Hand-over after the visit to the cooker maker

They build a gas oven without electronics and need an oven thermostat: a dial control behind the front panel, with a capillary to a sensing bulb in the oven. It switches the glow-bar igniter and needs a rating of 5 A at 125 V AC. They take 100,000 a year and want to pay under US$5.

**Panel and knob**
- Two 6-32 screws, 6.35 mm long, 44.5 mm apart, with the shaft midway in a 20 mm hole.
- Room behind the panel, apart from the leads and their receptacles: 50 x 100 mm, 52 mm deep. Mass up to 220 g, because the panel is thin.
- The knob takes a 6.35 mm D-shaft, 3.97 mm over a flat at least 12 mm long. The shaft's end must stay 23 to 26 mm in front of the panel's rear face.
- Counterclockwise is hotter. OFF to hottest is 300 degrees, of which the printed scale takes 270.
- Turning takes at most 0.3 N m. Cooks force knobs: allow 1.5 N m against the stops and a 100 N push.

**Oven**
- Clips hold a 4.8 mm bulb, with 310 mm of straight room. The capillary's route outside the control is 700 mm.
- Settings from 90 to 260 C, with a swing of at most 20 K at the bulb.
- The air behind the panel goes from 20 to 80 C. That may shift a 180 C setting by 10 K at most.

**Electrical**
- Tabs of 6.3 x 0.8 mm for the two leads and for earth. Fitters push receptacles on with up to 80 N.
- At least 2 mm of air between live and other metal.
- 100,000 switchings.
- At OFF the circuit must be open, however cold the oven is.

The designer's answer:

**What the oven asks of a small movement**

The bulb is 4.8 mm thick, so its oil is limited, and everything else follows from how far that oil can move a switch. I use copper tube with a 0.6 mm wall, 275 mm long. Its 3.6 mm bore holds 10.2 mm² x 255 mm = 2,600 mm³ between the capillary's end and the crimp. A 1 mm wall, even at the full 310 mm, would hold only about 1,790 mm³.

The oil expands by about 0.00085 per kelvin. The capsule in the control takes an estimated 505 mm³ for each millimetre of lift, so the button rises 2,600 x 0.00085 / 505 = 0.0044 mm per kelvin. From 20 to 290 C that makes 1.18 mm.

The other loads are 1.5 N m on the dial's stops, 100 N on the shaft and 80 N on a tab. The switch carries 5 A at 125 V.

**Keeping the warm panel out of the reading**

Oil in the control and the capillary also expands, and that is an error. Two dishes welded rim to rim, with 2 mm rims, would enclose about 3.3 mm of mean height x 1,000 mm² = 3,300 mm³, more than the bulb holds. I nest them instead. Their 45 degree rims touch and leave a gap of 0.08 mm, or about 76 mm³ when cold. Both are 0.2 mm hard stainless foil, 38 mm across, pressed in the same tools.

The capillary is 2 mm copper with a 0.6 mm bore and holds 245 mm³, 9% of the bulb. A 1 mm bore would make it 26%.

A compensating bimetal would remove more of the error, but it adds a piece and an adjustment. At US$5 I left it out, but the drift given in the check calls for one. It must take back 16 x 0.0044 = 0.07 mm over 60 K, and its place has to be worked out.

**Stacked behind the panel**

The capsule lies at the back, the switch above it and the dial in front, all on one axis, so the button pushes the switch directly. The alternative is to set capsule and switch side by side. At 38 and 59 mm long they leave 3 mm of the 100 mm for walls and clearances, and need a rocker between them. The stack is 46.5 mm deep.

Case and cover are two steel channels, one across the other, 44 x 54 x 25 mm. A closed zinc casting of that size with 2 mm walls weighs 9,650 mm² x 2 mm x 6.7 g/cm³ = 129 g. The two channels weigh about 65 g, and the difference would put the control over 220 g. The cover is 0.8 mm thick, so its earth tab is simply part of the sheet. The case's floor is raised in the middle, which keeps the capsule's nut inside the depth.

**A screw sets the temperature**

The spindle's thread runs in a brass collar in the bracket. Through a calibration screw, the spindle positions a lever that carries the switch's spring and moving contacts. Raising these away from the button makes the oven run hotter.

The scale has to span 170 K. An M8 x 1 thread gives 270/360 x 1 / 0.0044 = 170 K, but the lever's tilt takes some of that, which leaves too little. A 5/16-18 thread has a lead of 1.41 mm and gives about 240 K. Less the tilt, I estimate settings from 61 to 290 C.

A wave spring presses the spindle rearward with 40 to 80 N. A push on the knob acts on the same thread flanks, so play in the thread doesn't shift the setting. The spring's friction also holds the dial.

**Making a few hundredths open a contact**

A plain leaf at the button would need 0.5 / 0.0044 = 114 K to open a 0.5 mm gap. So the switch has to snap. One blade of 0.25 mm spring strip has two side strips that pull on rear knife seats in the lever, and a bowed tongue that pushes on front ones with about 50 N. The button acts 7 mm from the rear seats and the contacts sit 32 mm from them, which multiplies the motion 4.6 times. I estimate 0.04 to 0.07 mm of button travel between closing and opening, or 9 to 16 K.

A brass bridge closes two contacts in series, with a nominal gap of 0.6 mm at each. It rocks on a ridge of a moulded insulator, so it seats on both. The insulator keeps blade and lever dead.

**OFF must not depend on the oil**

A cold capsule can't open anything, so the dial does. A finger on the stop washer presses an upright tail of the blade with an estimated 12 N and bows the strips past centre. The same finger meets a block in the phenolic switch body at each end of the turn. A tooth on the washer passes a wire spring on leaving OFF, which takes about 0.18 N m. This catch and the tail use the first 30 degrees.

With a tooth 2.4 mm wide and a tail of full width to the top, they would use 35 and leave the scale 265. So the tooth is 1.8 mm wide. It starts 13 degrees before the spring's nose and slips off 16.4 degrees past it, at 29.4 degrees. The tail's upper corner is cut back by 3 mm where the finger leaves it. At 30 degrees the finger reaches 10.8 mm from the shaft's axis toward the tail there, and the free tail stands at least 11.2 mm from it.

**Processes for 100,000 a year**

- Case, cover, bracket, washer, lever and blade come from progressive dies, which ask for one thickness in each piece and bend allowances. The blade's tail is raised on a multi-slide.
- The bracket is stainless steel, 1.5 mm thick. Its screw threads are tapped in drawn collars 2.3 mm high.
- The spindle is cold headed and its thread rolled, so the thread is on the largest diameter. The collar is turned from ductile brass, because it is staked.
- The switch body is compression moulded, open on one side, with 1 degree of draft.
- Barrier and liner are cut from 0.5 mm flame-retardant polycarbonate film.
- Terminals and bridge are flat brass blanks. In the contact rivets only the faces are silver alloy, which serves the price.

**Bought parts**

Four contact rivets, two M3 x 8 set screws, the wave spring, eight tapping screws, an M4 nut, the brazing ring, braided sleeving and a strip of tape.

**Order of assembly**

1. Braze the capillary to the inlet stud and the bulb. Weld the capsule afterwards, because brazing would soften its foil.
2. Slip on the sleeve, fill under vacuum, close the bulb and test for leaks.
3. Fasten the stud in the case and close a finger of the case's wall over the capillary.
4. Build the switch in its body, then screw body and liner to the cover and lay the catch's wire spring in the body's roof.
5. Run the collar onto the spindle with the square held at OFF, and stake it into the bracket. Add barrier, wave spring, washer and calibration screw.
6. Stake the bracket to the cover with the dial half on, so that the finger passes the tail. Fold the cover's tabs under the case.
7. Turn off once while hot, set the gap, calibrate through the hollow shaft, lock both screws and coil the capillary.

**Check against the brief**

- Room: met, 44 x 88 mm and 46.5 mm deep.
- Mass: about 194 g by estimate; to be weighed.
- Panel: met. Threads at 44.5 mm, with 7.5 mm of room for the screws' tips; the raised ring is about 17 mm across in the 20 mm hole.
- Shaft: met. 6.35 and 3.97 mm, flat 13.5 mm long, end 23.6 mm out at OFF and 24.7 mm at the hottest.
- Rotation: met. 300 degrees, hotter counterclockwise; OFF takes 30 degrees and the scale 270.
- Turning torque: 0.05 to 0.2 N m estimated; to be tested.
- Stops at 1.5 N m: about 22 MPa estimated in the moulded block; to be tested.
- Push of 100 N: met by the sum. If the screws act as hinges, the bracket's arm sees 50 N x 12.75 mm / 4.65 mm³ = 137 MPa, and annealed 304 yields at about 210. A bracket 1 mm thick would save about 10 g, but it would see 50 x 12.75 / 2.07 = 308 MPa. To be tested.
- Bulb and route: met, 4.8 mm, 278 mm with the braze, and about 770 mm of free capillary.
- Settings and swing: 61 to 290 C and 9 to 16 K estimated; to be tested.
- Drift: missed. At 180 C the capsule holds 430 mm³, so 60 K shifts the setting by 430 / 2,600 x 60 = 10 K, and by 16 K if the whole capillary warms too.
- Tabs: sizes met, leads free for 9.5 mm. The 80 N push is to be tested.
- Air: 2 mm isn't shown with tolerances. Between the bridge rivet's head and the gap screw the model has 5.3 - 1.75 - 1.5 = 2.05 mm, and the rivet's play can take 0.05 mm of that. A smaller head, or a gap screw further from it, has to be worked out before release. With the contacts closed, the blade's bare front corners come within 2.1 mm of the terminals, so the insulator has to cover them too. The lever is less close. The bridge's rivet tails clear it by 2.76 mm when level and by 2.4 mm when the bridge has rocked. At the hottest setting the rear seats stand 1.18 x 32 / 25 = 1.5 mm higher, and the arm, tilting on the gap screw, lifts the bridge by 1.5 x 5.3 / 37.3 = 0.2 mm. That leaves 2.2 mm. It is why the lever's root sits so close under the roof, on screws only 4.5 mm long: 0.7 mm lower, it would leave 1.5 mm.
- Igniter load and 100,000 switchings: to be tested.
- Open at OFF: an estimated 0.8 N holds the contacts apart; to be tested.
- Price: not costed. The shared membrane tools and the silver-faced contacts serve it; the compensator doesn't.

Two weak spots remain. Turning off from the hottest setting strains the blade most, and I estimate about 8,000 such cycles, so first samples need a life test there. And if the oil leaks out, the contacts stay closed until the cook turns the dial to OFF. The oven then heats on, so the cooker maker has to fit a manual-reset cut-out on its wall, in series with the igniter; its trip point must be found by test. The model below has neither this cut-out nor the compensator yet, and both hold up its release, as do the air gaps named in the check.

design.py (build123d, millimetres) builds the pieces and their assembly, and ends with product, the parts list, where each made piece names the folder of its shop programs. Its other words: bodies: what moves as one, the first standing still; joins: how the copies of a body hold; joints: a tree, each at 0 in the pose drawn; holds_by: the pair that keeps a setting, or hand, or load; flexible: thin and springy; stops: copies that meet at the end of a range; followers: pushed along until they touch; springs: their two ends; order: each copy with the way it comes from, and how far; show: about six seconds of the product at work; stands: false if it is held, hung or bolted down; mounted: what a wall, door or bench holds; set: formed after fitting; flexes: a piece that bends as the hinge; bends: pressed aside as the other moves; part_of: the larger machine; in_place: wound, tied or threaded where it sits; yearly: how many are made in a year; spec: the ratings, loads, sizes and flows of such a product.

FILE: design.py
"""Capillary bulb oven thermostat of the screw type, at OFF, with its capillary coiled for shipping."""
from math import cos, degrees, pi, radians, sin, sqrt, tan

from build123d import *


# Case and cover: two channels, one across the other
case_w, case_t, cover_l, cover_t, cover_z = 44, 1, 54, 0.8, 25
cover_bend, vent_x, vent_y, vent_w = 0.5, 20.3, -6.2, 4
play = 0.3  # beside folded or moulded faces
button_hole, clamp_hole, earth_l = 6, 3.4, 8.5
tab_y, tab_w, tab_l = 22, 5, 4  # the cover's tabs, folded under the case's floor
peg_x, peg_w = 16.5, 3  # on the case's walls, flush in the cover
exit_x, grip_w, grip_slit, grip_wrap = 18, 1.5, 1.2, 120  # the capillary's way out and its strain relief
boss_h, boss_top, boss_foot = 4.5, 13, 31  # raised floor over the stud's nut
case_z, skirt_h = cover_t, cover_z - 2 * cover_t
wall_y, wall_h, floor_w = (cover_l - case_t) / 2, cover_z - cover_t - case_z, case_w - 2 * (cover_t + cover_bend)

# Bracket
face_z, bracket_t, bracket_bend, bracket_w, bracket_l, leg_w = 46.5, 1.5, 1, 40, 53, 16
arm_w, arm_fillet, step_h, step_angle, wing_w, wing_y, lug_w, lug_h = 12.4, 1.5, 3, 70, 34, 12, 4, 5
ring_h, ring_top, ring_foot = 0.5, 14.5, 16.5
mount_span, mount_d, mount_pitch = 44.5, 3.505, 25.4 / 32  # for panel screws 6-32 UNC x 1/4
mount_pilot, mount_core, mount_collar, mount_h = 2.05, 2.85, 4.2, 2.3  # ironed from the metal between pilot hole and core
screw_room_d, screw_room_h = 4.5, 2.5  # in barrier and switch body, for the screws' tips
lance_l, lance_h, lance_slit = 3.6, 3.6, 0.1 * bracket_t
lances = [(Pos(-12.8, 0.4) * Rot(Z=-90), 3.5), (Rot(Z=157) * Pos(9.8, 0), 2.6)]  # place and width; they carry no load
tenon_w, tenon_head, tenon_h = 6, 8, 1
leg_x, leg_h = (bracket_w - bracket_t) / 2, face_z - cover_z

# Insulating sheets
sheet_t, barrier_w, barrier_l, notch_l, access_d, liner_end = 0.5, 44, 88, 33, 4, 32.5
waist_w, earth_room = bracket_w - 2 * (bracket_t + bracket_bend), 12  # clear of the lugs' bends and the earth tab

# Collar, spindle and drag spring; heights from the bracket's face
collar_d, collar_h, collar_edge, bead_d, bead_t = 9.5, 4.5, 0.2, 11.5, 0.8
spigot_d, flange_d, flange_t, guide_d, collar_end = 10.5, 13.5, 0.8, 10, -5
shaft_d, shaft_flat, shaft_l, flat_l, flat_angle = 6.35, 3.97, 19.05, 13.5, -30  # 1/4 inch D-shaft for range knobs
thread_d, lead, dial_turn = 7.94, 25.4 / 18, 300  # 5/16-18 UNC, greased
thread_play = 0.08  # off the spindle's pitch diameter before plating: 6.94, class 2A
washer_z, washer_t = -7.2, 1.5
square, head_w, head_t, stub_l = 4.8, 5.6, 0.5, 0.8  # the stub is upset into the head
drag_bore = 10.5  # the wave spring's 40 to 80 N take the play out of the thread and give 0.05 to 0.14 N m
set_d, set_core, set_l, set_depth = 3, 2.5, 8, 9  # M3 calibration and gap screws
relief_d = 3.3  # no thread inside the square: the staking punch's pilot stands there
lift = lead * dial_turn / 360
shaft_top, flange_z, seat_z = collar_h + shaft_l, ring_h - bracket_t - flange_t, washer_z - washer_t
spigot_l = bead_t * (bead_d ** 2 - collar_d ** 2) / (spigot_d ** 2 - collar_d ** 2)

# Stop washer: its finger is the dial's stop and the OFF cam, its upright tooth the catch
washer_d, finger_w, finger_l, off_angle = 13, 5, 15.4, 97
tooth_w, tooth_h, tooth_bend, tooth_angle = 1.8, 4.3, 1.2, 70
tooth_r = washer_d / 2 + tooth_bend + washer_t

# Detent spring, drawn free, standing on its two legs: to leave OFF the tooth lifts its nose 0.7 with 25 N, which takes 0.18 N m in all
detent_d, detent_bend, detent_x, detent_span, detent_leg, detent_nose = 1.3, 2.4, -11.5, 31, 3.6, 3.3
bed_h = detent_d + 0.1

# Switch body
body_front, body_rear, nose_w, nose_y, wall, roof_t, draft, pillar_d = -18, 22, 25, -37, 2, 4, 1, 6.4
stop_play = 0.5  # round finger, tooth and tail; the stop stands on a screwed pillar, and has 22 MPa at 1.5 N m
clamp_x, clamp_y, terminal_screw_x, root_screw_x, root_screw_y, gap_screw_y, pad_y = 14, -13.5, 10, 4.6, -31.5, -30.3, -28.2
body_z, body_top = cover_z + sheet_t, face_z - step_h - bracket_t - sheet_t
body_w, body_h = bracket_w - 2 * (bracket_t + play), body_top - body_z
stop_angle = (360 - dial_turn) / 2  # each face of the stop, from its middle
stop_foot = 2.2  # the stop reaches so far below the roof

# Carrier lever
lever_z, lever_t, lever_w, lever_root, crank_y, crank_h, crank_angle, crank_bend = 36.5, 0.5, 14, -34.5, -19.5, 0.5, 15, 3
fold_from, fold_h, fold_relief, lever_bend, window_d = -15, 3, 1, 2, 8
seat_x, front_seat, front_drop, rear_seat = 4.5, -8, 0.1, 7  # all four seats are cut in the blank, with no bend between front and rear
seat_h, seat_back, seat_lip, seat_r = 6, 2.5, 0.8, 0.25
fold_to = rear_seat + seat_lip
lever_preload = 7  # degrees that the crank is bent further than it sits: 2 N or more on the calibration screw

# Snap spring
blade_z, blade_t, blade_w, blade_front, slit = 32.3, 0.25, 18, -20.7, 0.5
tip_y, tip_w, anchor_y = -21.3, 11.6, -19.9
tongue_y, tongue_w, tongue_sag, tongue_bow = -17.5, 12, 2.1, 5
slit_y, slit_end_r = -18.25, 1  # the slits end wide and round, where strips and tongue bend against each other
slit_end_x = tongue_w / 2 + slit - slit_end_r
crease_w, crease_h = 2.8, 0.6
tongue_squeeze = 0.3  # drawn free, too long for its seat by so much: 50 N of thrust
# The contacts share 0.25 N as they snap shut, and 1 N in a cold oven; the button moves 0.07 between opening and closing.
# It snaps at any squeeze from 0.25 to 0.35. Turned off at 290 C, it takes the whole stroke with 45 N and 0.69 % of strain.
tail_x, tail_w, tail_h, tail_r, tail_swing = -2.2, 11.6, 8.8, 2.5, 4.1
tail_cut_w, tail_cut_h = 3, 4  # off the tail's upper corner, so that the finger is free of it at 30 degrees
tail_neck, tail_blend = 3, 4  # the blade narrows to the tail in wide arcs, which end before the bend
tail_preload = 23  # degrees that the tail is bent further than it sits: at OFF it takes 12 N from the finger, and holds the arm open with 0.8 N
tail_y = (finger_l - finger_w / 2) * sin(radians(off_angle)) + (finger_w + blade_t) / 2

# Contacts: the bridge rocks on the insulator's ridge, and so seats on both
insulator_w, insulator_y, insulator_below, insulator_above = 14, -18.5, 1.2, 1.7
bridge_l, bridge_w, bridge_t, ridge_h = 13, 4.6, 0.6, 0.3
rivet_d, rivet_head, rivet_head_t, rivet_play = 2, 3.5, 0.6, 0.1
contact_x, contact_y, contact_gap = 4.5, -25, 0.6  # the thrust tips the arm, which leaves a gap of 0.5
contact_d, contact_h, contact_crown, shank_d, shank_hole, shank_tail = 3, 0.7, 8, 1.5, 1.6, 1
terminal_w, terminal_t, terminal_from, terminal_to = 6.3, 0.8, 2, 22  # 6.3 x 0.8 tabs to IEC 61210
bridge_z, groove_w = blade_z - bridge_t, bridge_w + play
terminal_z = bridge_z - contact_gap - 2 * contact_h - terminal_t
post_z = terminal_z + terminal_t - body_z

# Capsule: two like dishes, nested, and welded at the edge of their rims; at 2 bar the waves have 610 MPa and the weld 125
capsule_z, capsule_d, centre_d, foil_t, wave_h, rim_h = 20, 38, 10, 0.2, 0.7, 2
stud_d, stud_hex, stud_hex_h, stud_thread, stud_l, stud_bore, inlet_z = 7, 8, 4, 4, 5.2, 1.5, 16
button_foot, button_foot_t, button_d, button_h, button_edge = 7, 1.5, 5, 11.3, 0.3
upper_z = capsule_z + foil_t * sqrt(2)
stud_z, button_z = case_z + case_t + boss_h, upper_z + foil_t / 2
stud_h = capsule_z - foil_t / 2 - stud_z

# Capillary, sleeve and bulb
tube_d = 2
tube_bore, tube_start, loop_r, braze_gap = 0.6, 1, 9.8, 0.1
tube_bends = [  # feed, tilt of the bending plane, angle, radius, rise in one turn
    (13, 0, 180, loop_r, 0),  # a loop inside the case
    (42, 145, 11.5, 15, 0),
    (30, 0, 745, 25.5, 10.5),  # the sleeve covers this row and the next two
    (0, 0, 90, 29, 15),
    (0, 0, 296, 24, 15),
    (0, 14.5, 395, 25.5, 10),
    (0, 20.8, 106, 26.5, 0),
    (20, 0, 0, 0, 0)]
sleeve_w, sleeve_h, sleeve_t = 4.5, 9.4, 0.5  # flattened by the coiling
band_w, band_t, band_from, band_ribs, rib_step = 3.4, 0.4, 4, 13, 4
bulb_d, bulb_l, neck_d, neck_l, crimp_l, tip_l, fillet_l = 4.8, 275, 4, 3, 6, 8, 2.5
bulb_wall, bulb_lap = 0.6, 6

# Heat transfer oil fills bulb, capillary and capsule, and is not drawn
# The bulb's 2.6 cm3 move the button 0.0044 mm a kelvin: the dial sets 61 C at 30 degrees, where it is free of OFF, and 290 C at the top.
capsule_area = 505  # mm3 of oil for each mm of lift
oil_mm3 = pi / 4 * (bulb_d - 2 * bulb_wall) ** 2 * (bulb_l - bulb_lap - crimp_l - tip_l)
stroke = 0.00085 * (290 - 20) * oil_mm3 / capsule_area


def both_sides(half):
    return [(-x, y) for x, y in reversed(half)] + half


def knife_seat(y, z, way):
    """The outline of a leg of the lever, with a V whose hollow lies at y, z and opens along way."""
    lip, back, mouth = y + way * seat_lip, y - way * seat_back, seat_lip + seat_r * (sqrt(2) - 1)
    return [(back, -fold_h), (back, -seat_h), (lip, -seat_h), (lip, z - mouth), (lip - way * mouth, z), (lip, z + mouth)][::way]


# Middle lines of the sheet pieces, from corner to corner
case_line = both_sides([(wall_y, case_t / 2), (wall_y, wall_h)])
boss_line = [(0, boss_h + case_t / 2), (boss_top / 2, boss_h + case_t / 2), (boss_foot / 2, case_t / 2), (boss_foot / 2 + 2, case_t / 2)]
skirt_x, tab_mid = (case_w - cover_t) / 2, cover_t / 2 - cover_z
cover_line = both_sides([(skirt_x, -cover_t / 2), (skirt_x, -skirt_h)])
tab_line = [(skirt_x, -skirt_h), (skirt_x, tab_mid), (skirt_x - tab_l, tab_mid)]
top_mid, wing_mid = -bracket_t / 2, -bracket_t / 2 - step_h
bend_mid = bracket_bend + bracket_t / 2
step_x = arm_w / 2 + bend_mid * tan(radians(step_angle / 2))
step_line = [(step_x, top_mid), (step_x + step_h / tan(radians(step_angle)), wing_mid)]
leg_line = both_sides([(leg_x, top_mid), (leg_x, -leg_h)])
wing_line = both_sides(step_line + [(wing_w / 2, wing_mid)])
lug_line = both_sides(step_line + [(leg_x, wing_mid), (leg_x, -step_h - lug_h)])
lance_line = [(-1, top_mid), (bend_mid, top_mid), (bend_mid, -lance_h)]
ring_line = [(0, top_mid + ring_h), (ring_top / 2, top_mid + ring_h), (ring_foot / 2, top_mid), (ring_foot / 2 + 0.7, top_mid)]
tooth_line = [(0, washer_t / 2), (tooth_r - washer_t / 2, washer_t / 2), (tooth_r - washer_t / 2, tooth_h)]
detent_line = [(-detent_leg, -detent_span / 2), (0, -detent_span / 2), (0, -detent_nose), (detent_nose, 0),
               (0, detent_nose), (0, detent_span / 2), (-detent_leg, detent_span / 2)]
root_mid = -crank_h - lever_t / 2
crank_line = [(lever_root, root_mid), (crank_y, root_mid), (crank_y + crank_h / tan(radians(crank_angle)), -lever_t / 2), (fold_from - fold_relief, -lever_t / 2)]
fold_line = both_sides([(seat_x, -lever_t / 2), (seat_x, -seat_h)])
web_w = 2 * (seat_x - lever_bend) - lever_t
blade_line = [(tip_y, 0), (-crease_w / 2, 0), (0, -crease_h), (crease_w / 2, 0), (tail_y, 0), (tail_y, tail_h)]
tongue_line = [(slit_y, 0), (tongue_y, 0), ((tongue_y + front_seat) / 2, -tongue_sag), (front_seat + tongue_squeeze, -front_drop)]
waves = [(centre_d / 2 + k * (capsule_d - 2 * rim_h - centre_d) / 8, -wave_h * (k % 2)) for k in range(5)]
membrane_line = [(0, 0), *waves, (capsule_d / 2, -rim_h)]

# The spindle's round part: (diameter, z)
spindle_line = [(thread_d, washer_z), (thread_d, collar_h - 0.4), (shaft_d, collar_h), (shaft_d, shaft_top - 0.4), (shaft_d - 0.8, shaft_top)]
clamps = both_sides([(clamp_x, clamp_y), (clamp_x, -clamp_y)])
UP, DOWN = (Align.CENTER, Align.CENTER, Align.MIN), (Align.CENTER, Align.CENTER, Align.MAX)


def strip(line, t, *radii):
    """The section of bent sheet: its middle line, thickness and inside radius (one, or one for each bend)."""
    middle = [r + t / 2 for r in radii]
    with BuildSketch() as section:
        for side in (Side.LEFT, Side.RIGHT):
            with BuildLine():
                FilletPolyline(*line, radius=middle if len(middle) > 1 else middle[0])
                offset(amount=t / 2, side=side)
            make_face()
    return section.sketch


def span(width, y0, y1, x=0):
    """A rectangle about x, from y0 to y1."""
    return Pos(x, (y0 + y1) / 2) * Face.make_rect(width, abs(y1 - y0))


def turned(*profile):
    """A solid of revolution through (diameter, z) points."""
    with BuildPart() as solid:
        with BuildSketch(Plane.XZ):
            Polygon(*[(d / 2, z) for d, z in profile], align=None)
        revolve(axis=Axis.Z)
    return solid.part


def tab_outline(start, end):
    """A push-on tab along x, with its lead-in and detent hole."""
    with BuildSketch() as tab:
        add(span(end - start, -terminal_w / 2, terminal_w / 2, (start + end) / 2))
        chamfer(tab.vertices().group_by(Axis.X)[-1], 1)
        with Locations((end - 4.5, 0)):
            Circle(0.85, mode=Mode.SUBTRACT)
    return tab.sketch


def tube_notch(closed):
    """The cut in the case's wall; it leaves a finger that is closed over the capillary."""
    r, reach = tube_d / 2, tube_d / 2 + grip_w
    length = radians(grip_wrap) * (r + reach) / 2
    with BuildSketch() as notch:
        Circle(r)
        for x, low, high in ((0, -r, 0), (-reach - grip_slit, 0, length + grip_slit), (exit_x - 2 * loop_r, 0, case_z + wall_h - inlet_z)):
            add(span(reach - x, low, high, (reach + x) / 2))
        if closed:
            with BuildLine():
                CenterArc((0, 0), (r + reach) / 2, 180, -grip_wrap)
            trace(line_width=grip_w, mode=Mode.SUBTRACT)
        else:
            add(span(grip_w, 0, length, -(r + reach) / 2), mode=Mode.SUBTRACT)
    return Pos(2 * loop_r, inlet_z - case_z) * notch.sketch


def make_case(closed=True):
    with BuildPart() as case:
        with BuildSketch(Plane.YZ):
            add(strip(case_line, case_t, case_t))
        extrude(amount=floor_w / 2, both=True)
        Hole(boss_line[-1][0])
        with BuildSketch(Plane.XZ):
            add(strip(boss_line, case_t, 3 * case_t))
        revolve(axis=Axis.Z)
        Hole(stud_thread / 2 + 0.1)
        with BuildSketch(Plane.XZ):
            add(tube_notch(closed))
        extrude(amount=cover_l, mode=Mode.SUBTRACT)
        with Locations((0, 0, wall_h)), GridLocations(2 * peg_x, 2 * wall_y, 2, 2):
            Box(peg_w, case_t, cover_t, align=UP)
    return case.part


def cover_holes():
    """For the button, the clamp screws, the bracket's tenons and the case's pegs; and a slot down each side."""
    with BuildSketch() as holes:
        Circle(button_hole / 2)
        with Locations(*clamps):
            Circle(clamp_hole / 2)
        with GridLocations(2 * leg_x, 0, 2, 1):
            Rectangle(bracket_t + play, tenon_w + play)
        with GridLocations(2 * peg_x, cover_l, 2, 2):
            Rectangle(peg_w + play, 2 * case_t + play)
        with Locations(*both_sides([(vent_x + cover_z, vent_y)])):
            Rectangle(2 * cover_z, vent_w)
    return holes.sketch


def cover_ends():
    """The earth tab, and a tongue that carries the liner under the contacts."""
    with BuildSketch() as ends:
        add([Rot(Z=90) * tab_outline(cover_l / 2, cover_l / 2 + earth_l), span(nose_w, nose_y, -cover_l / 2)])
        fillet(ends.vertices().group_by(Axis.Y)[0], 1.5)
    return ends.sketch


def make_cover(closed=True):
    with BuildPart() as cover:
        with BuildSketch(Plane.XZ):
            add(strip(cover_line, cover_t, cover_bend))
        extrude(amount=cover_l / 2, both=True)
        extrude(cover_holes(), -cover_z, mode=Mode.SUBTRACT)
        extrude(cover_ends(), -cover_t)
        with BuildSketch(Plane.XZ.offset(tab_y), Plane.XZ.offset(-tab_y)):
            add(strip(tab_line, cover_t, cover_bend) if closed else span(cover_t, -skirt_h, -skirt_h - cover_t - tab_l, skirt_x))
            mirror(about=Plane.YZ)
        extrude(amount=tab_w / 2, both=True)
    return cover.part


def collar_seat():
    """The bracket's hole: the staked brass fills its corners, and can't turn."""
    with BuildSketch() as seat:
        RegularPolygon(spigot_d / 2 + 0.05, 8, major_radius=False)
        fillet(seat.vertices(), 1)
    return seat.sketch


def make_bracket(staked=True, tapped=True):
    with BuildPart() as bracket:
        with BuildSketch(Plane.XZ.offset(wing_y)):
            add(strip(lug_line, bracket_t, bracket_bend))
        extrude(amount=lug_w)
        with BuildSketch(Plane.XZ.offset(wing_y + lug_w)):
            add(strip(wing_line, bracket_t, bracket_bend))
        extrude(amount=bracket_l / 2 - wing_y - lug_w)
        mirror(about=Plane.XZ)
        Box(arm_w, 2 * wing_y, bracket_t, align=DOWN)
        with BuildSketch(Plane.XZ):
            add(strip(leg_line, bracket_t, bracket_bend))
        extrude(amount=leg_w / 2, both=True)
        fillet(bracket.edges().filter_by(Axis.Z).sort_by_distance((0, 0, 0))[:4], arm_fillet)
        with BuildSketch(Plane.YZ.offset(leg_x)):
            add(span(tenon_w, -leg_h, -leg_h - cover_t))
            width = tenon_head if staked else tenon_w
            add(span(width, -leg_h - cover_t, -leg_h - cover_t - tenon_h * tenon_head / width))
        tenon = extrude(amount=bracket_t / 2, both=True, mode=Mode.PRIVATE)
        add([tenon, tenon.mirror(Plane.YZ)])
        Hole(ring_line[-1][0])
        revolve(Plane.XZ * strip(ring_line, bracket_t, bracket_bend), Axis.Z)
        extrude(collar_seat(), bracket_t, both=True, mode=Mode.SUBTRACT)
        with GridLocations(0, mount_span, 1, 2):
            Cylinder(mount_collar / 2, mount_h, align=DOWN)
            Hole(mount_core / 2)
            fillet(bracket.edges(Select.LAST).group_by(Axis.Z)[-1], 0.8 * bracket_bend)
            if tapped:
                Hole(mount_d / 2)
        for place, width in lances:
            extrude(place * span(lance_l, -width / 2 - lance_slit, width / 2 + lance_slit, lance_l / 2), -bracket_t, mode=Mode.SUBTRACT)
            extrude(place * (Plane.XZ * strip(lance_line, bracket_t, bracket_bend)), width / 2, both=True)
    return bracket.part


def make_collar(staked=True):
    """Goes in from behind; the spigot's end is staked down into a bead."""
    d = bead_d if staked else spigot_d
    with BuildPart() as collar:
        add(turned((0, collar_end), (guide_d, collar_end), (guide_d, flange_z), (flange_d, flange_z), (flange_d, flange_z + flange_t),
                   (spigot_d, flange_z + flange_t), (spigot_d, ring_h), (0, ring_h)))
        with Locations((0, 0, ring_h)):
            Cylinder(d / 2, bead_t if staked else spigot_l, align=UP)
        if staked:
            fillet(collar.edges().sort_by(Axis.Z)[-1], bead_t / 2)
            extrude(Pos(Z=ring_h) * collar_seat(), -bracket_t)
        Cylinder(collar_d / 2, collar_h, align=UP)
        chamfer(collar.edges().sort_by(Axis.Z)[-1], collar_edge)
        Hole(thread_d / 2)
    return collar.part


def make_spindle(staked=True):
    """Hollow, for the calibration screw's key; the bore lies open along the flat."""
    end = seat_z - (head_t if staked else stub_l)
    with BuildPart() as spindle:
        add(turned((0, washer_z), *spindle_line, (0, shaft_top)))
        with BuildSketch(Plane.XZ):  # flat for the knob
            add(span(shaft_d, shaft_top - flat_l, shaft_top, shaft_flat))
        extrude(amount=shaft_d, both=True, mode=Mode.SUBTRACT)
        with Locations((0, 0, end)):  # square for the stop washer
            Box(square, square, washer_z - end, align=UP)
            if staked:
                Box(head_w, head_w, head_t, align=UP)
            Cylinder(relief_d / 2, washer_z - end, align=UP, mode=Mode.SUBTRACT)
        Hole(set_core / 2)
        with Locations((0, 0, seat_z - stub_l)):
            Cylinder(set_d / 2, set_depth, align=UP, mode=Mode.SUBTRACT)
    return spindle.part


def washer_outline():
    """Without the tooth, which points along x."""
    with BuildSketch() as outline:
        Circle(washer_d / 2)
        SlotCenterPoint((finger_l / 2, 0), (finger_l - finger_w / 2, 0), finger_w)
        fillet(outline.vertices().filter_by(lambda v: 0 < v.X < washer_d / 2), washer_t / 2)
        Rectangle(square + 0.15, square + 0.15, rotation=flat_angle - off_angle, mode=Mode.SUBTRACT)
    return Rot(Z=-tooth_angle) * outline.sketch


def make_stop_washer():
    with BuildPart() as washer:
        with BuildSketch(Plane.XZ):
            add(strip(tooth_line, washer_t, tooth_bend))
        extrude(amount=tooth_w / 2, both=True)
        Hole(square)
        extrude(washer_outline(), washer_t)
    return washer.part


def make_detent_spring():
    with BuildPart() as spring:
        with BuildLine():
            FilletPolyline(*detent_line, radius=detent_bend)
        with BuildSketch(Plane(detent_line[0], z_dir=(1, 0, 0))):
            Circle(detent_d / 2)
        sweep()
    return spring.part

def tail_room(reach=tail_swing):
    """Where the snap spring's tail stands when the finger has left it."""
    with BuildSketch() as room:
        add(span(tail_w + 2 * stop_play, tail_y - reach, tail_y + 1, tail_x))
        fillet(room.vertices(), 0.8)
    return room.sketch


def make_barrier():
    with BuildPart() as barrier:
        with BuildSketch() as outline:
            RectangleRounded(barrier_w, barrier_l, 1.5)
            with GridLocations(barrier_w, 0, 2, 1):
                RectangleRounded(barrier_w - waist_w, notch_l, 0.5, mode=Mode.SUBTRACT)
            add(tail_room(tail_y), mode=Mode.SUBTRACT)  # open to the middle hole, so that the sheet can't float against the tail
            Circle(tooth_r + stop_play, mode=Mode.SUBTRACT)
            fillet(outline.vertices(Select.LAST).filter_by_position(Axis.Y, 1, tooth_r), 3)  # lead-ins for the tooth
            with Locations((0, gap_screw_y)):
                Circle(access_d / 2, mode=Mode.SUBTRACT)
            with GridLocations(0, mount_span, 1, 2):
                Circle(screw_room_d / 2, mode=Mode.SUBTRACT)
        extrude(amount=sheet_t)
    return barrier.part

def make_liner():
    """Closes the switch body from below and lies between the terminals and the cover; its far end stands out over the case."""
    with BuildPart() as liner:
        with BuildSketch() as outline:
            add([span(nose_w, nose_y, liner_end), span(body_w, contact_y, body_rear), span(barrier_w, cover_l / 2, liner_end)])
            add(span(bracket_w, -cover_l / 2, body_front))
            add(span(earth_room, wall_y, liner_end), mode=Mode.SUBTRACT)
            fillet(outline.vertices().filter_by(lambda v: v.Y < liner_end - 1), 0.5)
            fillet(outline.vertices().group_by(Axis.Y)[-1], 1.5)
            Circle(button_hole / 2, mode=Mode.SUBTRACT)
            with Locations(*clamps):
                Circle(clamp_hole / 2, mode=Mode.SUBTRACT)
        extrude(amount=sheet_t)
    return liner.part


def body_outline(inset):
    with BuildSketch() as outline:
        add([span(body_w - 2 * inset, body_front + inset, body_rear - inset), span(nose_w - 2 * inset, nose_y + inset, 0)])
        fillet(outline.vertices(), 1.2)
    return outline.sketch


def terminal_slots():
    """They keep the terminals from turning."""
    return extrude(span(body_w, contact_y - terminal_w / 2 - 0.2, contact_y + terminal_w / 2 + 0.2), post_z, taper=draft, mode=Mode.PRIVATE)


def washer_room():
    """The opening in the roof. It leaves the stop, on which the finger lies flat at each end."""
    apex = finger_w / 2 / sin(radians(stop_angle))
    half = (body_w - apex) * tan(radians(stop_angle))
    with BuildSketch() as room:
        Circle(finger_l + stop_play)
        Polygon((apex, 0), (body_w, -half), (body_w, half), rotation=off_angle - stop_angle, align=None, mode=Mode.SUBTRACT)
        Circle(tooth_r + stop_play)
        fillet(room.vertices().filter_by(lambda v: v.X > tooth_r and v.Y > 0), finger_w / 2 + stop_play / 2)
        add(tail_room())
    return room.sketch


def make_switch_body(tapped=True):
    """A cup, open downward; the lever and the terminals are screwed up into it."""
    roof, pad = body_h - roof_t, lever_z - crank_h - body_z
    with BuildPart() as body:
        extrude(body_outline(0), body_h, taper=draft)
        extrude(body_outline(wall), roof, taper=draft, mode=Mode.SUBTRACT)
        with BuildSketch(Plane.XY.offset(roof - stop_foot)):  # pad under the stop
            add(span(body_w / 2 - wall, finger_w, body_rear - wall, body_w / 4 - wall / 2))
        extrude(amount=stop_foot, taper=-draft)
        with BuildSketch(Plane.XY.offset(pad)):  # pad for the lever's root
            add(span(lever_w, nose_y + wall, pad_y))
            with Locations((0, gap_screw_y)):
                Circle(pillar_d / 2)
        extrude(amount=roof - pad, taper=-draft)
        with BuildSketch(Plane.XY.offset(post_z)):  # posts for the terminals
            with Locations(*both_sides([(terminal_screw_x - 0.5, contact_y)])):
                RectangleRounded(4, 5, 1)
        extrude(amount=roof - post_z, taper=-draft)
        add(terminal_slots(), mode=Mode.SUBTRACT)
        with Locations(*clamps):
            Cone(pillar_d / 2, pillar_d / 2 + roof * tan(radians(draft)), roof, align=UP)
            Cone(1.3, 1.2, 10, align=UP, mode=Mode.SUBTRACT)
        for x, y, z, depth in ((terminal_screw_x, contact_y, post_z, 6.2), (root_screw_x, root_screw_y, pad, body_h - pad)):
            with Locations((x, y, z), (-x, y, z)):
                Cone(1, 0.92, depth, align=UP, mode=Mode.SUBTRACT)
        extrude(Pos(Z=roof) * washer_room(), roof_t, both=True, taper=-draft / 2, mode=Mode.SUBTRACT)
        with BuildSketch(Plane.XY.offset(body_h)):  # bed of the detent spring
            with Locations((detent_x - detent_leg, 0)):
                RectangleRounded(detent_leg + bed_h - detent_d / 2, detent_span + detent_d + 2 * play, play, align=(Align.MIN, Align.CENTER))
        extrude(amount=-bed_h, mode=Mode.SUBTRACT)
        with Locations((0, 0, body_h)), GridLocations(0, mount_span, 1, 2):
            Hole(screw_room_d / 2, screw_room_h)
        if tapped:
            with Locations((0, gap_screw_y, body_h)):
                Hole(set_d / 2)
    return body.part


def root_holes():
    """In the lever's root: a keyhole round the bridge rivet and the gap screw, and two screw holes."""
    with BuildSketch() as holes:
        with Locations((0, contact_y)):
            Circle(window_d / 2)
        with Locations((0, (contact_y + gap_screw_y) / 2)):
            SlotCenterToCenter(contact_y - gap_screw_y, set_d + 0.8, rotation=90)
        with Locations(*both_sides([(root_screw_x, root_screw_y)])):
            Circle(1.2)
    return holes.sketch


def lever_side():
    """In y and z."""
    z = blade_z - lever_z
    with BuildSketch() as side:
        Polygon((fold_from, 0), (fold_from, -fold_h), (front_seat - seat_lip, -fold_h),
                *knife_seat(front_seat, z - front_drop, -1), *knife_seat(rear_seat, z, 1), (fold_to, 0), align=None)
        fillet(side.vertices().filter_by(lambda v: v.Y < -1), seat_r)
    return side.sketch


def make_carrier_lever():
    """The flat root flexes; the rest is a stiff channel, whose sides carry the snap spring edgewise."""
    with BuildPart() as lever:
        with BuildSketch(Plane.XZ.offset(-fold_to)):
            add(strip(fold_line, lever_t, lever_bend))
        extrude(amount=fold_to - fold_from)
        extrude(Plane.YZ * lever_side(), lever_w, both=True, mode=Mode.INTERSECT)
        extrude(span(web_w, fold_from - fold_relief, fold_from), -lever_t)
        with BuildSketch(Plane.YZ):
            add(strip(crank_line, lever_t, crank_bend))
        extrude(amount=lever_w / 2, both=True)
        extrude(root_holes(), -seat_h, mode=Mode.SUBTRACT)
    return lever.part


def blade_outline(shift=0, end=tail_y + blade_t):
    """The snap spring from above, without its tongue; laid flat, all behind the crease moves back by shift."""
    seat, neck, left, right = rear_seat + shift, tail_y + shift - tail_neck, tail_x - tail_w / 2, tail_x + tail_w / 2
    with BuildSketch() as outline:
        Polygon(*both_sides([(tip_w / 2, tip_y), (blade_w / 2, blade_front), (blade_w / 2, seat + 1)]),
                (right, neck), (right, end), (left, end), (left, neck), align=None)
        fillet(outline.vertices().filter_by_position(Axis.Y, seat, neck + 0.1), tail_blend)
        fillet(outline.vertices().filter_by(lambda v: v.Y < 0), 1)
        add(span(tongue_w + 2 * slit, slit_y, front_seat + seat_back + 1), mode=Mode.SUBTRACT)
        fillet(outline.vertices(Select.LAST).group_by(Axis.Y)[-1], 1.5)
        fillet(outline.vertices().filter_by_position(Axis.Y, slit_y - slit, slit_y + slit), slit_end_r)
        for x in (seat_x, -seat_x):
            add(span(lever_t + play, seat - seat_back - seat_lip - play, seat, x), mode=Mode.SUBTRACT)
            with Locations((x, anchor_y)):
                Circle(0.6, mode=Mode.SUBTRACT)
    return outline.sketch


def make_snap_spring():
    """The side strips pull on the rear seats and the bowed tongue pushes on the front ones; the coined knife edges are simplified.
    The button lifts the crease to open the contacts. At OFF the finger does so by the tail."""
    with BuildPart() as spring:
        with BuildSketch(Plane.YZ):
            add(strip(blade_line, blade_t, 4 * blade_t))
        extrude(amount=blade_w, both=True)
        extrude(blade_outline(), blade_w, both=True, mode=Mode.INTERSECT)
        with Locations((tail_x - tail_w / 2, tail_y, tail_h)):
            Box(2 * tail_cut_w, 4 * blade_t, 2 * tail_cut_h, mode=Mode.SUBTRACT)
        fillet(spring.edges().filter_by(Axis.Y).group_by(Axis.Z)[-2], 1)
        fillet(spring.edges().filter_by(Axis.Y).group_by(Axis.Z)[-1], tail_r)
        with BuildSketch(Plane.YZ):
            add(strip(tongue_line, blade_t, 4 * blade_t, tongue_bow))
        extrude(amount=tongue_w / 2, both=True)
        with Locations(*both_sides([(slit_end_x, slit_y + slit_end_r)])):
            Hole(slit_end_r)
    return spring.part


def bridge_groove():
    return Pos(0, contact_y, ridge_h) * Box(blade_w, groove_w, insulator_below + ridge_h, align=DOWN, mode=Mode.PRIVATE)


def make_insulator(cored=True):
    """Moulded round the spring's tip; the bridge rocks on a ridge in the groove, and the nose lands on the gap screw."""
    with BuildPart() as insulator:
        with BuildSketch(Plane.XY.offset(-insulator_below)) as outline:
            add([span(insulator_w, contact_y + groove_w / 2, insulator_y), span(6, contact_y - 3.5, tip_y), span(4, gap_screw_y - 1.5, tip_y)])
            fillet(outline.vertices(), 0.4)
        extrude(amount=insulator_below + insulator_above)
        add(bridge_groove(), mode=Mode.SUBTRACT)
        with Locations((0, contact_y, ridge_h)):
            Cylinder(ridge_h, groove_w, rotation=(90, 0, 0))
            Hole((rivet_d + play) / 2)
        if cored:
            add(make_snap_spring(), mode=Mode.SUBTRACT)
    return insulator.part


def make_bridge():
    with BuildPart() as bridge:
        with BuildSketch():
            RectangleRounded(bridge_l, bridge_w, 1)
            with GridLocations(contact_x, 0, 3, 1):
                Circle(shank_hole / 2, mode=Mode.SUBTRACT)
        extrude(amount=bridge_t)
    return bridge.part


def shank(grip, riveted=True):
    """Of a rivet, down from z = 0."""
    spread = 1.5 if riveted else 1
    with BuildPart() as pin:
        Cylinder(shank_d / 2, grip, align=DOWN)
        with Locations((0, 0, -grip)):
            Cylinder(shank_d / 2 * spread, shank_tail / spread ** 2, align=DOWN)
    return pin.part


def make_rivet(riveted=True):
    """Shouldered: tight in the bridge and free in the insulator, so that the bridge seats on both contacts."""
    with BuildPart() as rivet:
        Cylinder(rivet_d / 2, insulator_above + rivet_play, align=UP)
        with Locations((0, 0, insulator_above + rivet_play)):
            Cylinder(rivet_head / 2, rivet_head_t, align=UP)
        add(shank(bridge_t, riveted))
    return rivet.part


def make_terminal():
    with BuildPart() as terminal:
        with BuildSketch() as outline:
            add(tab_outline(terminal_from, terminal_to))
            fillet(outline.vertices().group_by(Axis.X)[0], 2)
            for x, d in ((contact_x, shank_hole), (terminal_screw_x, 2.4)):
                with Locations((x, 0)):
                    Circle(d / 2, mode=Mode.SUBTRACT)
        extrude(amount=terminal_t)
    return terminal.part


def make_contact(grip):
    with BuildPart() as contact:
        Cylinder(contact_d / 2, contact_h, align=UP)
        with Locations((0, 0, contact_h)):
            Sphere(contact_crown, align=DOWN, mode=Mode.INTERSECT)
        add(shank(grip))
    return contact.part


def make_upper_membrane():
    with BuildPart() as membrane:
        with BuildSketch(Plane.XZ):
            add(strip(membrane_line, foil_t, 2))
        revolve(axis=Axis.Z)
    return membrane.part


def make_lower_membrane():
    with BuildPart() as membrane:
        add(make_upper_membrane())
        Hole(stud_bore / 2)
    return membrane.part


def make_stud():
    cross_z = inlet_z - stud_z
    with BuildPart() as stud:
        Cylinder(stud_d / 2, stud_h, align=UP)
        Cylinder(stud_thread / 2, stud_l, align=DOWN)
        with BuildSketch():  # a spanner holds it through the case's open side while the nut is tightened
            RegularPolygon(stud_hex / 2, 6, major_radius=False)
        extrude(amount=stud_hex_h)
        with Locations((0, 0, cross_z - tube_d / 2)):
            Cylinder(stud_bore / 2, stud_h, align=UP, mode=Mode.SUBTRACT)
        with Locations(Pos(Z=cross_z) * Rot(Y=90)):
            Cylinder((tube_d + braze_gap) / 2, stud_d, align=UP, mode=Mode.SUBTRACT)
    return stud.part


def make_button():
    with BuildPart() as button:
        Cylinder(button_d / 2, button_h, align=UP)
        fillet(button.edges().sort_by(Axis.Z)[-1], button_edge)
        Cylinder(button_foot / 2, button_foot_t, align=UP)
    return button.part


def tube_stations():
    """Frames along the capillary, a list for each row of tube_bends: x ahead, y to the bend's centre, z down the coil."""
    frame, rows = Rot(X=180), []
    for feed, tilt, angle, radius, rise in tube_bends:
        straight, curved = round(feed / 5), round(angle / 12)
        row = [frame * Pos(X=feed * k / straight) for k in range(1, straight + 1)]
        for a in (angle * k / curved for k in range(1, curved + 1)):
            row.append(frame * Rot(X=tilt) * Pos(feed, radius, -rise * a / 360) * Rot(Z=a) * Pos(Y=-radius) * Rot(X=-tilt))
        rows.append(row)
        frame = row[-1]
    return rows


stations = tube_stations()
tube = Pos(0, tube_start, inlet_z) * Rot(Z=90)
bulb_place = tube * stations[-1][-1] * Pos(X=-bulb_lap) * Rot(Y=90)
hang = Pos(Z=(sleeve_h - tube_d) / 2 - sleeve_t - 0.05)  # the loose sleeve hangs on the tube


def hose(ring, frames):
    """A hollow section carried through the frames."""
    sections = [frame * (Plane.YZ * ring) for frame in frames]
    outside = Shell.make_loft([s.outer_wire() for s in sections])
    inside = Shell.make_loft([s.inner_wires()[0] for s in sections])
    return Solid(Shell([sections[0], sections[-1], *outside.faces(), *inside.faces()])).fix()


def make_capillary():
    with BuildPart() as capillary:
        with BuildSketch() as ring:
            Circle(tube_d / 2)
            Circle(tube_bore / 2, mode=Mode.SUBTRACT)
        add(hose(ring.face(), [Rot(X=180), *sum(stations, [])]))
    return capillary.part


def make_sleeve():
    with BuildPart() as sleeve:
        with BuildSketch() as ring:
            SlotOverall(sleeve_h, sleeve_w, rotation=90)
            offset(amount=-sleeve_t, mode=Mode.SUBTRACT)
        add(hose(ring.face(), [frame * hang for frame in sum(stations[2:5], stations[1][-1:])]))
    return sleeve.part


def make_band():
    """Ribbed tape on the outside of the sleeve's lowest turn."""
    radius = tube_bends[2][3] + sleeve_w / 2
    with BuildPart() as band:
        with BuildSketch(Plane.XZ):
            add(span(band_t, -band_w / 2, band_w / 2, radius + band_t / 2))
        revolve(axis=Axis.Z, revolution_arc=band_ribs * rib_step)
        with PolarLocations(radius + 1.5 * band_t, band_ribs, rib_step / 2, band_ribs * rib_step):
            Cylinder(1.25 * band_t, band_w)
    return band.part


def make_bulb():
    """Necked onto the capillary; after filling, the far end is crimped, swaged to a point and welded shut."""
    bore, socket, tip = bulb_d - 2 * bulb_wall, tube_d + braze_gap, bulb_l - tip_l
    with BuildPart() as bulb:
        add(turned((0, 0), (neck_d, 0), (neck_d, neck_l), (bulb_d, 2 * neck_l), (bulb_d, tip - crimp_l), (0.75 * bulb_d, tip - crimp_l / 2), (neck_d, tip + 2), (1.5, bulb_l), (0, bulb_l)))
        add(turned((0, 0), (socket, 0), (socket, neck_l), (bore, 2 * neck_l), (bore, tip - crimp_l), (0, tip - crimp_l / 2)), mode=Mode.SUBTRACT)
    return bulb.part


def make_braze():
    return turned((tube_d + braze_gap, 0), (neck_d, 0), (neck_d, -0.8), (tube_d + 0.5, -fillet_l), (tube_d + braze_gap, -fillet_l))


def make_tapping_screw(d, length):
    with BuildPart() as screw:
        Cylinder(0.95 * d, 0.83 * d, align=UP)
        fillet(screw.edges().sort_by(Axis.Z)[-1], 0.35 * d)
        add(turned((0, 0), (d, 0), (d, 0.8 * d - length), (0.2 * d, -length), (0, -length)))
        with Locations((0, 0, 0.83 * d)), PolarLocations(0, 2, angular_range=180):
            Box(d, d / 4, d, mode=Mode.SUBTRACT)
    return screw.part


def make_set_screw():
    with BuildPart() as screw:
        Cylinder(set_d / 2, set_l, align=DOWN)
        chamfer(screw.edges().sort_by(Axis.Z)[0], 0.36)
        with BuildSketch():
            RegularPolygon(0.75, 6, major_radius=False)
        extrude(amount=-2, mode=Mode.SUBTRACT)
    return screw.part


def make_nut():
    with BuildPart() as nut:
        with BuildSketch():
            RegularPolygon(3.5, 6, major_radius=False)
            Circle(stud_thread / 2, mode=Mode.SUBTRACT)
        extrude(amount=3.2)
    return nut.part


def make_drag_spring():
    fitted = flange_z - washer_z
    return turned((drag_bore, 0), (flange_d, 0), (flange_d, fitted), (drag_bore, fitted))


if __name__ == "__main__":
    dial = Pos(Z=face_z) * Rot(Z=flat_angle)
    feed, _, _, coil_r, coil_rise = tube_bends[2]
    band_rise = coil_rise * (band_from + band_ribs * rib_step / 2) / 360
    band_place = tube * stations[2][round(feed / 5) - 1] * hang * Pos(0, coil_r, -band_rise) * Rot(Z=band_from - 90)
    sides = [Pos(0, contact_y, terminal_z) * Rot(Z=a) for a in (0, 180)]
    terminal, set_screw = make_terminal(), make_set_screw()
    fixed_contact, moving_contact = make_contact(terminal_t), make_contact(bridge_t)
    short_screw, small_screw, clamp_screw = make_tapping_screw(2.2, 4.5), make_tapping_screw(2.2, 6.5), make_tapping_screw(2.9, 9.5)
    assembly = Compound(children=[
        Pos(Z=case_z) * make_case(),  # Case-1
        Pos(Z=cover_z) * make_cover(),  # Cover-1
        Pos(Z=face_z) * make_bracket(),  # Bracket-1
        Pos(Z=face_z) * make_collar(),  # Collar-1
        dial * make_spindle(),  # Spindle-1
        Pos(Z=face_z + seat_z) * Rot(Z=off_angle + tooth_angle) * make_stop_washer(),  # Stop washer-1
        Pos(detent_x, 0, body_top - bed_h + detent_d / 2) * make_detent_spring(),  # Detent spring-1
        Pos(Z=lever_z + set_l) * set_screw,  # Calibration screw-1
        Pos(Z=face_z + washer_z) * make_drag_spring(),  # Drag spring-1
        Pos(Z=body_top) * make_barrier(),  # Barrier-1
        Pos(Z=cover_z) * make_liner(),  # Liner-1
        Pos(Z=body_z) * make_switch_body(),  # Switch body-1
        *[Pos(x, y, cover_z - cover_t) * Rot(X=180) * clamp_screw for x, y in clamps],  # Clamp screw
        Pos(Z=lever_z) * make_carrier_lever(),  # Carrier lever-1
        *[Pos(x, root_screw_y, lever_z - crank_h - lever_t) * Rot(X=180) * short_screw for x in (root_screw_x, -root_screw_x)],  # Root screw
        Pos(Z=blade_z) * make_snap_spring(),  # Snap spring-1
        Pos(Z=blade_z) * make_insulator(),  # Insulator-1
        Pos(0, contact_y, bridge_z) * make_bridge(),  # Contact bridge-1
        Pos(0, contact_y, blade_z) * make_rivet(),  # Bridge rivet-1
        *[Pos(x, contact_y, bridge_z) * Rot(X=180) * moving_contact for x in (contact_x, -contact_x)],  # Moving contact
        Pos(0, gap_screw_y, blade_z + insulator_above + set_l) * set_screw,  # Gap screw-1
        *[side * terminal for side in sides],  # Terminal
        *[side * Pos(contact_x, 0, terminal_t) * fixed_contact for side in sides],  # Fixed contact
        *[side * Pos(X=terminal_screw_x) * Rot(X=180) * small_screw for side in sides],  # Terminal screw
        Pos(Z=button_z) * make_button(),  # Button-1
        Pos(Z=upper_z) * make_upper_membrane(),  # Upper membrane-1
        Pos(Z=capsule_z) * make_lower_membrane(),  # Lower membrane-1
        Pos(Z=stud_z) * Rot(Z=90) * make_stud(),  # Inlet stud-1
        Pos(Z=case_z + boss_h) * Rot(X=180) * make_nut(),  # Stud nut-1
        tube * make_capillary(),  # Capillary-1
        tube * make_sleeve(),  # Sleeve-1
        band_place * make_band(),  # Band-1
        bulb_place * make_bulb(),  # Bulb-1
        bulb_place * make_braze(),  # Braze fillet-1
    ])

snap_angle = degrees(contact_gap / (rear_seat - contact_y))
snap_lift = rear_seat * radians(snap_angle)
bridge_rock = degrees(2 * rivet_play / rivet_head)
contact_rivet = {"bought": "bimetal contact rivet, head 3 x 0.7 faced with 0.3 of AgNi10, shank 1.5", "material": "copper", "finish": "silver", "grams": 0.07}
product = {
    "name": "Capillary bulb oven thermostat",
    "yearly": 100000,
    "part_of": "gas oven",  # whose fuse protects the circuit
    "stands": False,
    "mounted": ["Bracket-1"],  # screwed behind the control panel
    "pieces": {
        "Case": {"folder": "case", "material": "steel DC01", "finish": "zinc steel", "set": True},
        "Cover": {"folder": "cover", "material": "steel DC01", "finish": "zinc steel", "set": True},
        "Bracket": {"folder": "bracket", "material": "stainless steel 304", "finish": "stainless steel", "set": True},
        "Collar": {"folder": "collar", "material": "brass C260", "finish": "brass", "set": True,
                   "threads": [{"male": False, "d": thread_d, "pitch": lead, "from": [0, 0, collar_h], "to": [0, 0, collar_end]}]},
        "Spindle": {"folder": "spindle", "material": "bolt steel 23MnB4", "finish": "zinc steel", "set": True,
                    "threads": [{"male": True, "d": thread_d, "pitch": lead, "from": [0, 0, collar_h], "to": [0, 0, washer_z]},
                                {"male": False, "d": set_d, "pitch": 0.5, "from": [0, 0, washer_z], "to": [0, 0, seat_z - stub_l + set_depth]}]},

        "Stop washer": {"folder": "stop_washer", "material": "structural steel S355", "finish": "zinc steel"},
        "Detent spring": {"folder": "detent_spring", "material": "stainless spring steel 301", "finish": "stainless steel", "flexible": True},
        "Barrier": {"folder": "barrier", "material": "PC V0", "finish": "#3c3a3a plastic", "flexible": True},
        "Liner": {"folder": "liner", "material": "PC V0", "finish": "#3c3a3a plastic", "flexible": True},
        "Switch body": {"folder": "switch_body", "material": "bakelite", "finish": "black plastic"},
        "Carrier lever": {"folder": "carrier_lever", "material": "stainless spring steel 301", "finish": "stainless steel", "flexible": True},
        "Snap spring": {"folder": "snap_spring", "material": "stainless spring steel 301", "finish": "stainless steel", "flexible": True},  # stress relieved after forming
        "Insulator": {"folder": "insulator", "material": "PBT-GF30 V0", "finish": "#e6dfc8 plastic"},
        "Contact bridge": {"folder": "bridge", "material": "brass C260", "finish": "brass"},
        "Bridge rivet": {"folder": "bridge_rivet", "material": "brass C260", "finish": "brass", "set": True},
        "Terminal": {"folder": "terminal", "material": "brass C260", "finish": "tin"},
        "Button": {"folder": "button", "material": "stainless steel 304", "finish": "stainless steel"},
        "Upper membrane": {"folder": "upper_membrane", "material": "stainless spring steel 301", "finish": "stainless steel", "flexible": True},
        "Lower membrane": {"folder": "lower_membrane", "material": "stainless spring steel 301", "finish": "stainless steel", "flexible": True},
        "Inlet stud": {"folder": "stud", "material": "stainless steel 304", "finish": "stainless steel"},
        "Capillary": {"folder": "capillary", "material": "copper", "finish": "copper"},
        "Bulb": {"folder": "bulb", "material": "copper", "finish": "copper", "set": True},

        "Sleeve": {"bought": "coated glass braid sleeving, 6 mm bore", "material": "fabric", "finish": "black fabric", "grams": 8},
        "Band": {"bought": "ribbed self-adhesive tape", "material": "PET", "finish": "#dcdcd6 plastic", "grams": 0.1},
        "Braze fillet": {"bought": "silver brazing ring for 2 mm tube", "material": "brass", "finish": "#ddd2b4 paint", "grams": 0.1},
        "Calibration screw": {"bought": "ISO4026 M3x8"},
        "Gap screw": {"bought": "ISO4026 M3x8", "finish": "zinc steel"},
        "Drag spring": {"bought": "crest-to-crest wave spring for a 14 bore and a 10 shaft, free length 6.6, 80 N at 4.2",
                        "material": "stainless spring steel 301", "finish": "stainless steel", "grams": 0.7},
        "Clamp screw": {"bought": "TAPPING 2.9x9.5"},
        "Root screw": {"bought": "TAPPING 2.2x4.5"},
        "Terminal screw": {"bought": "TAPPING 2.2x6.5"},
        "Fixed contact": contact_rivet,
        "Moving contact": contact_rivet,
        "Stud nut": {"bought": "ISO4032 M4"}},
    "bodies": {
        "frame": ["Case-1"],
        "spindle": ["Spindle-1", "Stop washer-1", "Calibration screw-1"],
        "lever": ["Carrier lever-1"],
        "contact arm": ["Snap spring-1", "Insulator-1"],
        "bridge": ["Contact bridge-1", "Bridge rivet-1", "Moving contact-1", "Moving contact-2"],
        "button": ["Button-1", "Upper membrane-1"]},
    "joins": [
        ["Bracket-1", "Cover-1", "stake"], ["Collar-1", "Bracket-1", "stake"], ["Spindle-1", "Stop washer-1", "stake"],
        ["Fixed contact-1", "Terminal-1", "stake"], ["Fixed contact-2", "Terminal-2", "stake"], ["Insulator-1", "Snap spring-1", "overmould"],
        ["Case-1", "Capillary-1", "crimp"], ["Band-1", "Sleeve-1", "glue"],
        *[[copy, "Contact bridge-1", "stake"] for copy in ("Bridge rivet-1", "Moving contact-1", "Moving contact-2")],
        ["Cover-1", "Case-1", "stake"],  # four folded tabs
        ["Lower membrane-1", "Inlet stud-1", "weld"], ["Upper membrane-1", "Button-1", "weld"], ["Upper membrane-1", "Lower membrane-1", "weld"],  # by laser
        ["Capillary-1", "Inlet stud-1", "solder"], ["Bulb-1", "Capillary-1", "solder"], ["Braze fillet-1", "Bulb-1", "solder"],  # silver brazed
        ["Sleeve-1", "Capillary-1", "rests"],  # loose on the tube, kept by the coil
        ["Calibration screw-1", "Spindle-1", "glue"], ["Gap screw-1", "Switch body-1", "glue"], ["Stud nut-1", "Inlet stud-1", "glue"]],  # locking lacquer
    "joints": [
        {"name": "dial", "type": "screw", "on": "frame", "moves": "spindle", "at": [0, 0, face_z], "axis": [0, 0, 1], "pitch": lead, "range": [0, dial_turn],
         "holds_by": ["Drag spring-1", "Stop washer-1"]},
        # The lever has no pin: its root bends
        {"name": "lever", "type": "hinge", "on": "frame", "moves": "lever", "at": [0, contact_y, lever_z + root_mid], "axis": [1, 0, 0],
         "range": [0, degrees(lift / -contact_y)], "flexes": "Carrier lever-1"},
        {"name": "snap", "type": "hinge", "on": "lever", "moves": "contact arm", "at": [0, rear_seat, blade_z], "axis": [1, 0, 0],
         "range": [0, snap_angle], "flexes": "Snap spring-1"},
        {"name": "level", "type": "hinge", "on": "contact arm", "moves": "bridge", "at": [0, contact_y, blade_z], "axis": [0, 1, 0],
         "range": [-bridge_rock, bridge_rock]},
        {"name": "heat", "type": "slide", "on": "frame", "moves": "button", "at": [0, 0, button_z - foil_t / 2], "axis": [0, 0, 1], "range": [0, stroke],
         "flexes": "Upper membrane-1", "holds_by": "load"}],
    "followers": [
        {"joint": "lever", "between": ["Carrier lever-1", "Calibration screw-1"], "toward": 1},
        {"joint": "snap", "between": ["Snap spring-1", "Button-1", "Stop washer-1"], "toward": 1}],
    "bends": [["Snap spring-1", "Button-1"], ["Snap spring-1", "Stop washer-1"], ["Detent spring-1", "Stop washer-1"]],
    "springs": [{"copy": "Drag spring-1", "from": ["frame", [0, 0, face_z + flange_z]], "to": ["spindle", [0, 0, face_z + washer_z]]}],
    "stops": [
        {"joint": "dial", "at": 0, "between": ["Stop washer-1", "Switch body-1"]},
        {"joint": "dial", "at": dial_turn, "between": ["Stop washer-1", "Switch body-1"]},
        {"joint": "snap", "at": 0, "between": ["Insulator-1", "Gap screw-1"]},
        {"joint": "snap", "at": snap_angle, "between": ["Moving contact-1", "Fixed contact-1"]}],
    "order": [
        {"put": ["Case-1"]},
        {"group": "sensor", "steps": [
            {"put": ["Inlet stud-1"]},
            {"put": ["Capillary-1"], "from": [0, 1, 0], "travel": 5},
            *[{"put": [copy], "from": bulb_place.z_axis.direction, "travel": 15} for copy in ("Braze fillet-1", "Bulb-1")],
            {"put": ["Lower membrane-1"], "from": [0, 0, 1], "travel": 10},  # after the brazing, which would soften it
            {"group": "capsule top", "steps": [{"put": ["Upper membrane-1"]}, {"put": ["Button-1"], "from": [0, 0, 1], "travel": 10}]},
            {"put": ["@capsule top"], "from": [0, 0, 1], "travel": 10},
            {"put": ["Sleeve-1"], "in_place": "threaded"}]},  # slid over the bulb while it is still round
        {"put": ["@sensor"], "from": [0, 0, 1], "travel": 40},
        {"put": ["Stud nut-1"], "from": [0, 0, -1], "travel": 10},
        {"group": "switch", "steps": [
            {"put": ["Switch body-1"]},
            {"group": "movement", "steps": [
                {"put": ["Snap spring-1"]},
                {"put": ["Insulator-1"], "from": [0, -1, 0], "travel": 10},  # moulded in place
                {"group": "bridge", "steps": [{"put": ["Contact bridge-1"]}, {"put": ["Moving contact-1", "Moving contact-2"], "from": [0, 0, -1], "travel": 5}]},
                {"put": ["@bridge"], "from": [0, 0, -1], "travel": 10},
                {"put": ["Bridge rivet-1"], "from": [0, 0, 1], "travel": 10},
                {"put": ["Carrier lever-1"], "from": [0, 0, 1], "travel": 10}]},  # hooked at the rear, then the tongue is sprung in
            {"put": ["@movement"], "from": [0, 0, -1], "travel": 20},
            {"put": ["Root screw-1", "Root screw-2"], "from": [0, 0, -1], "travel": 20},
            *[step for k in (1, 2) for step in (
                {"group": f"terminal {k}", "steps": [{"put": [f"Terminal-{k}"]}, {"put": [f"Fixed contact-{k}"], "from": [0, 0, 1], "travel": 5}]},
                {"put": [f"@terminal {k}"], "from": [0, 0, -1], "travel": 10})],
            {"put": ["Terminal screw-1", "Terminal screw-2"], "from": [0, 0, -1], "travel": 15},
            {"put": ["Liner-1"], "from": [0, 0, -1], "travel": 10},
            {"put": ["Cover-1"], "from": [0, 0, -1], "travel": 10},
            {"put": [f"Clamp screw-{k + 1}" for k in range(len(clamps))], "from": [0, 0, -1], "travel": 40},
            {"put": ["Gap screw-1"], "from": [0, 0, 1], "travel": 15},
            {"put": ["Detent spring-1"], "from": [0, 0, 1], "travel": 10},
            {"group": "front", "steps": [
                {"put": ["Spindle-1"]},
                {"put": ["Collar-1"], "from": [0, 0, 1], "travel": 35},  # run down to the anvil of a nest that holds the square at OFF: this times each thread
                {"put": ["Bracket-1"], "from": [0, 0, 1], "travel": 55},
                {"put": ["Barrier-1"], "from": [0, 0, -1], "travel": 25},
                {"put": ["Drag spring-1"], "from": [0, 0, -1], "travel": 25},
                {"put": ["Stop washer-1"], "from": [0, 0, -1], "travel": 25},
                {"put": ["Calibration screw-1"], "from": [0, 0, -1], "travel": 25}]},
            {"put": ["@front"], "from": [0, 0, 1], "travel": 25}]},  # with the dial half on, so that the finger passes the tail
        {"put": ["@switch"], "from": [0, 0, 1], "travel": 60},
        {"put": ["Band-1"], "from": [1, -1, 0], "travel": 20}],
    "show": [
        {"move": {"dial": dial_turn}, "seconds": 2},
        {"move": {"heat": stroke}, "seconds": 1},
        {"move": {"heat": stroke - 2 * snap_lift}, "seconds": 0.4},
        {"move": {"heat": stroke}, "seconds": 0.4},
        {"move": {"dial": 0}, "seconds": 1.5},
        {"move": {"heat": 0}, "seconds": 0.7}],
    "spec": {
        "volts": 125, "watts": 625, "hot": {"Bulb-1": 290}, "mates": [["Bracket-1", "holes 44.5"]],
        "work": [{"drive": "dial", "by": "finger", "out": "snap", "travel": snap_angle}],
        "loads": [{"joint": "dial", "newton_metres": 1.5}, {"on": "Spindle-1", "newtons": 100, "way": [0, 0, -1], "at": [0, 0, face_z + shaft_top]},
                  {"on": "Terminal-1", "newtons": 80, "way": [-1, 0, 0], "at": [terminal_to, contact_y, terminal_z + terminal_t / 2]}],
        "flows": [{"of": "oil", "bar": 3, "in": (bulb_place * Pos(Z=bulb_l / 2)).position, "out": [0, 0, capsule_z], "bore": tube_bore}]},
}
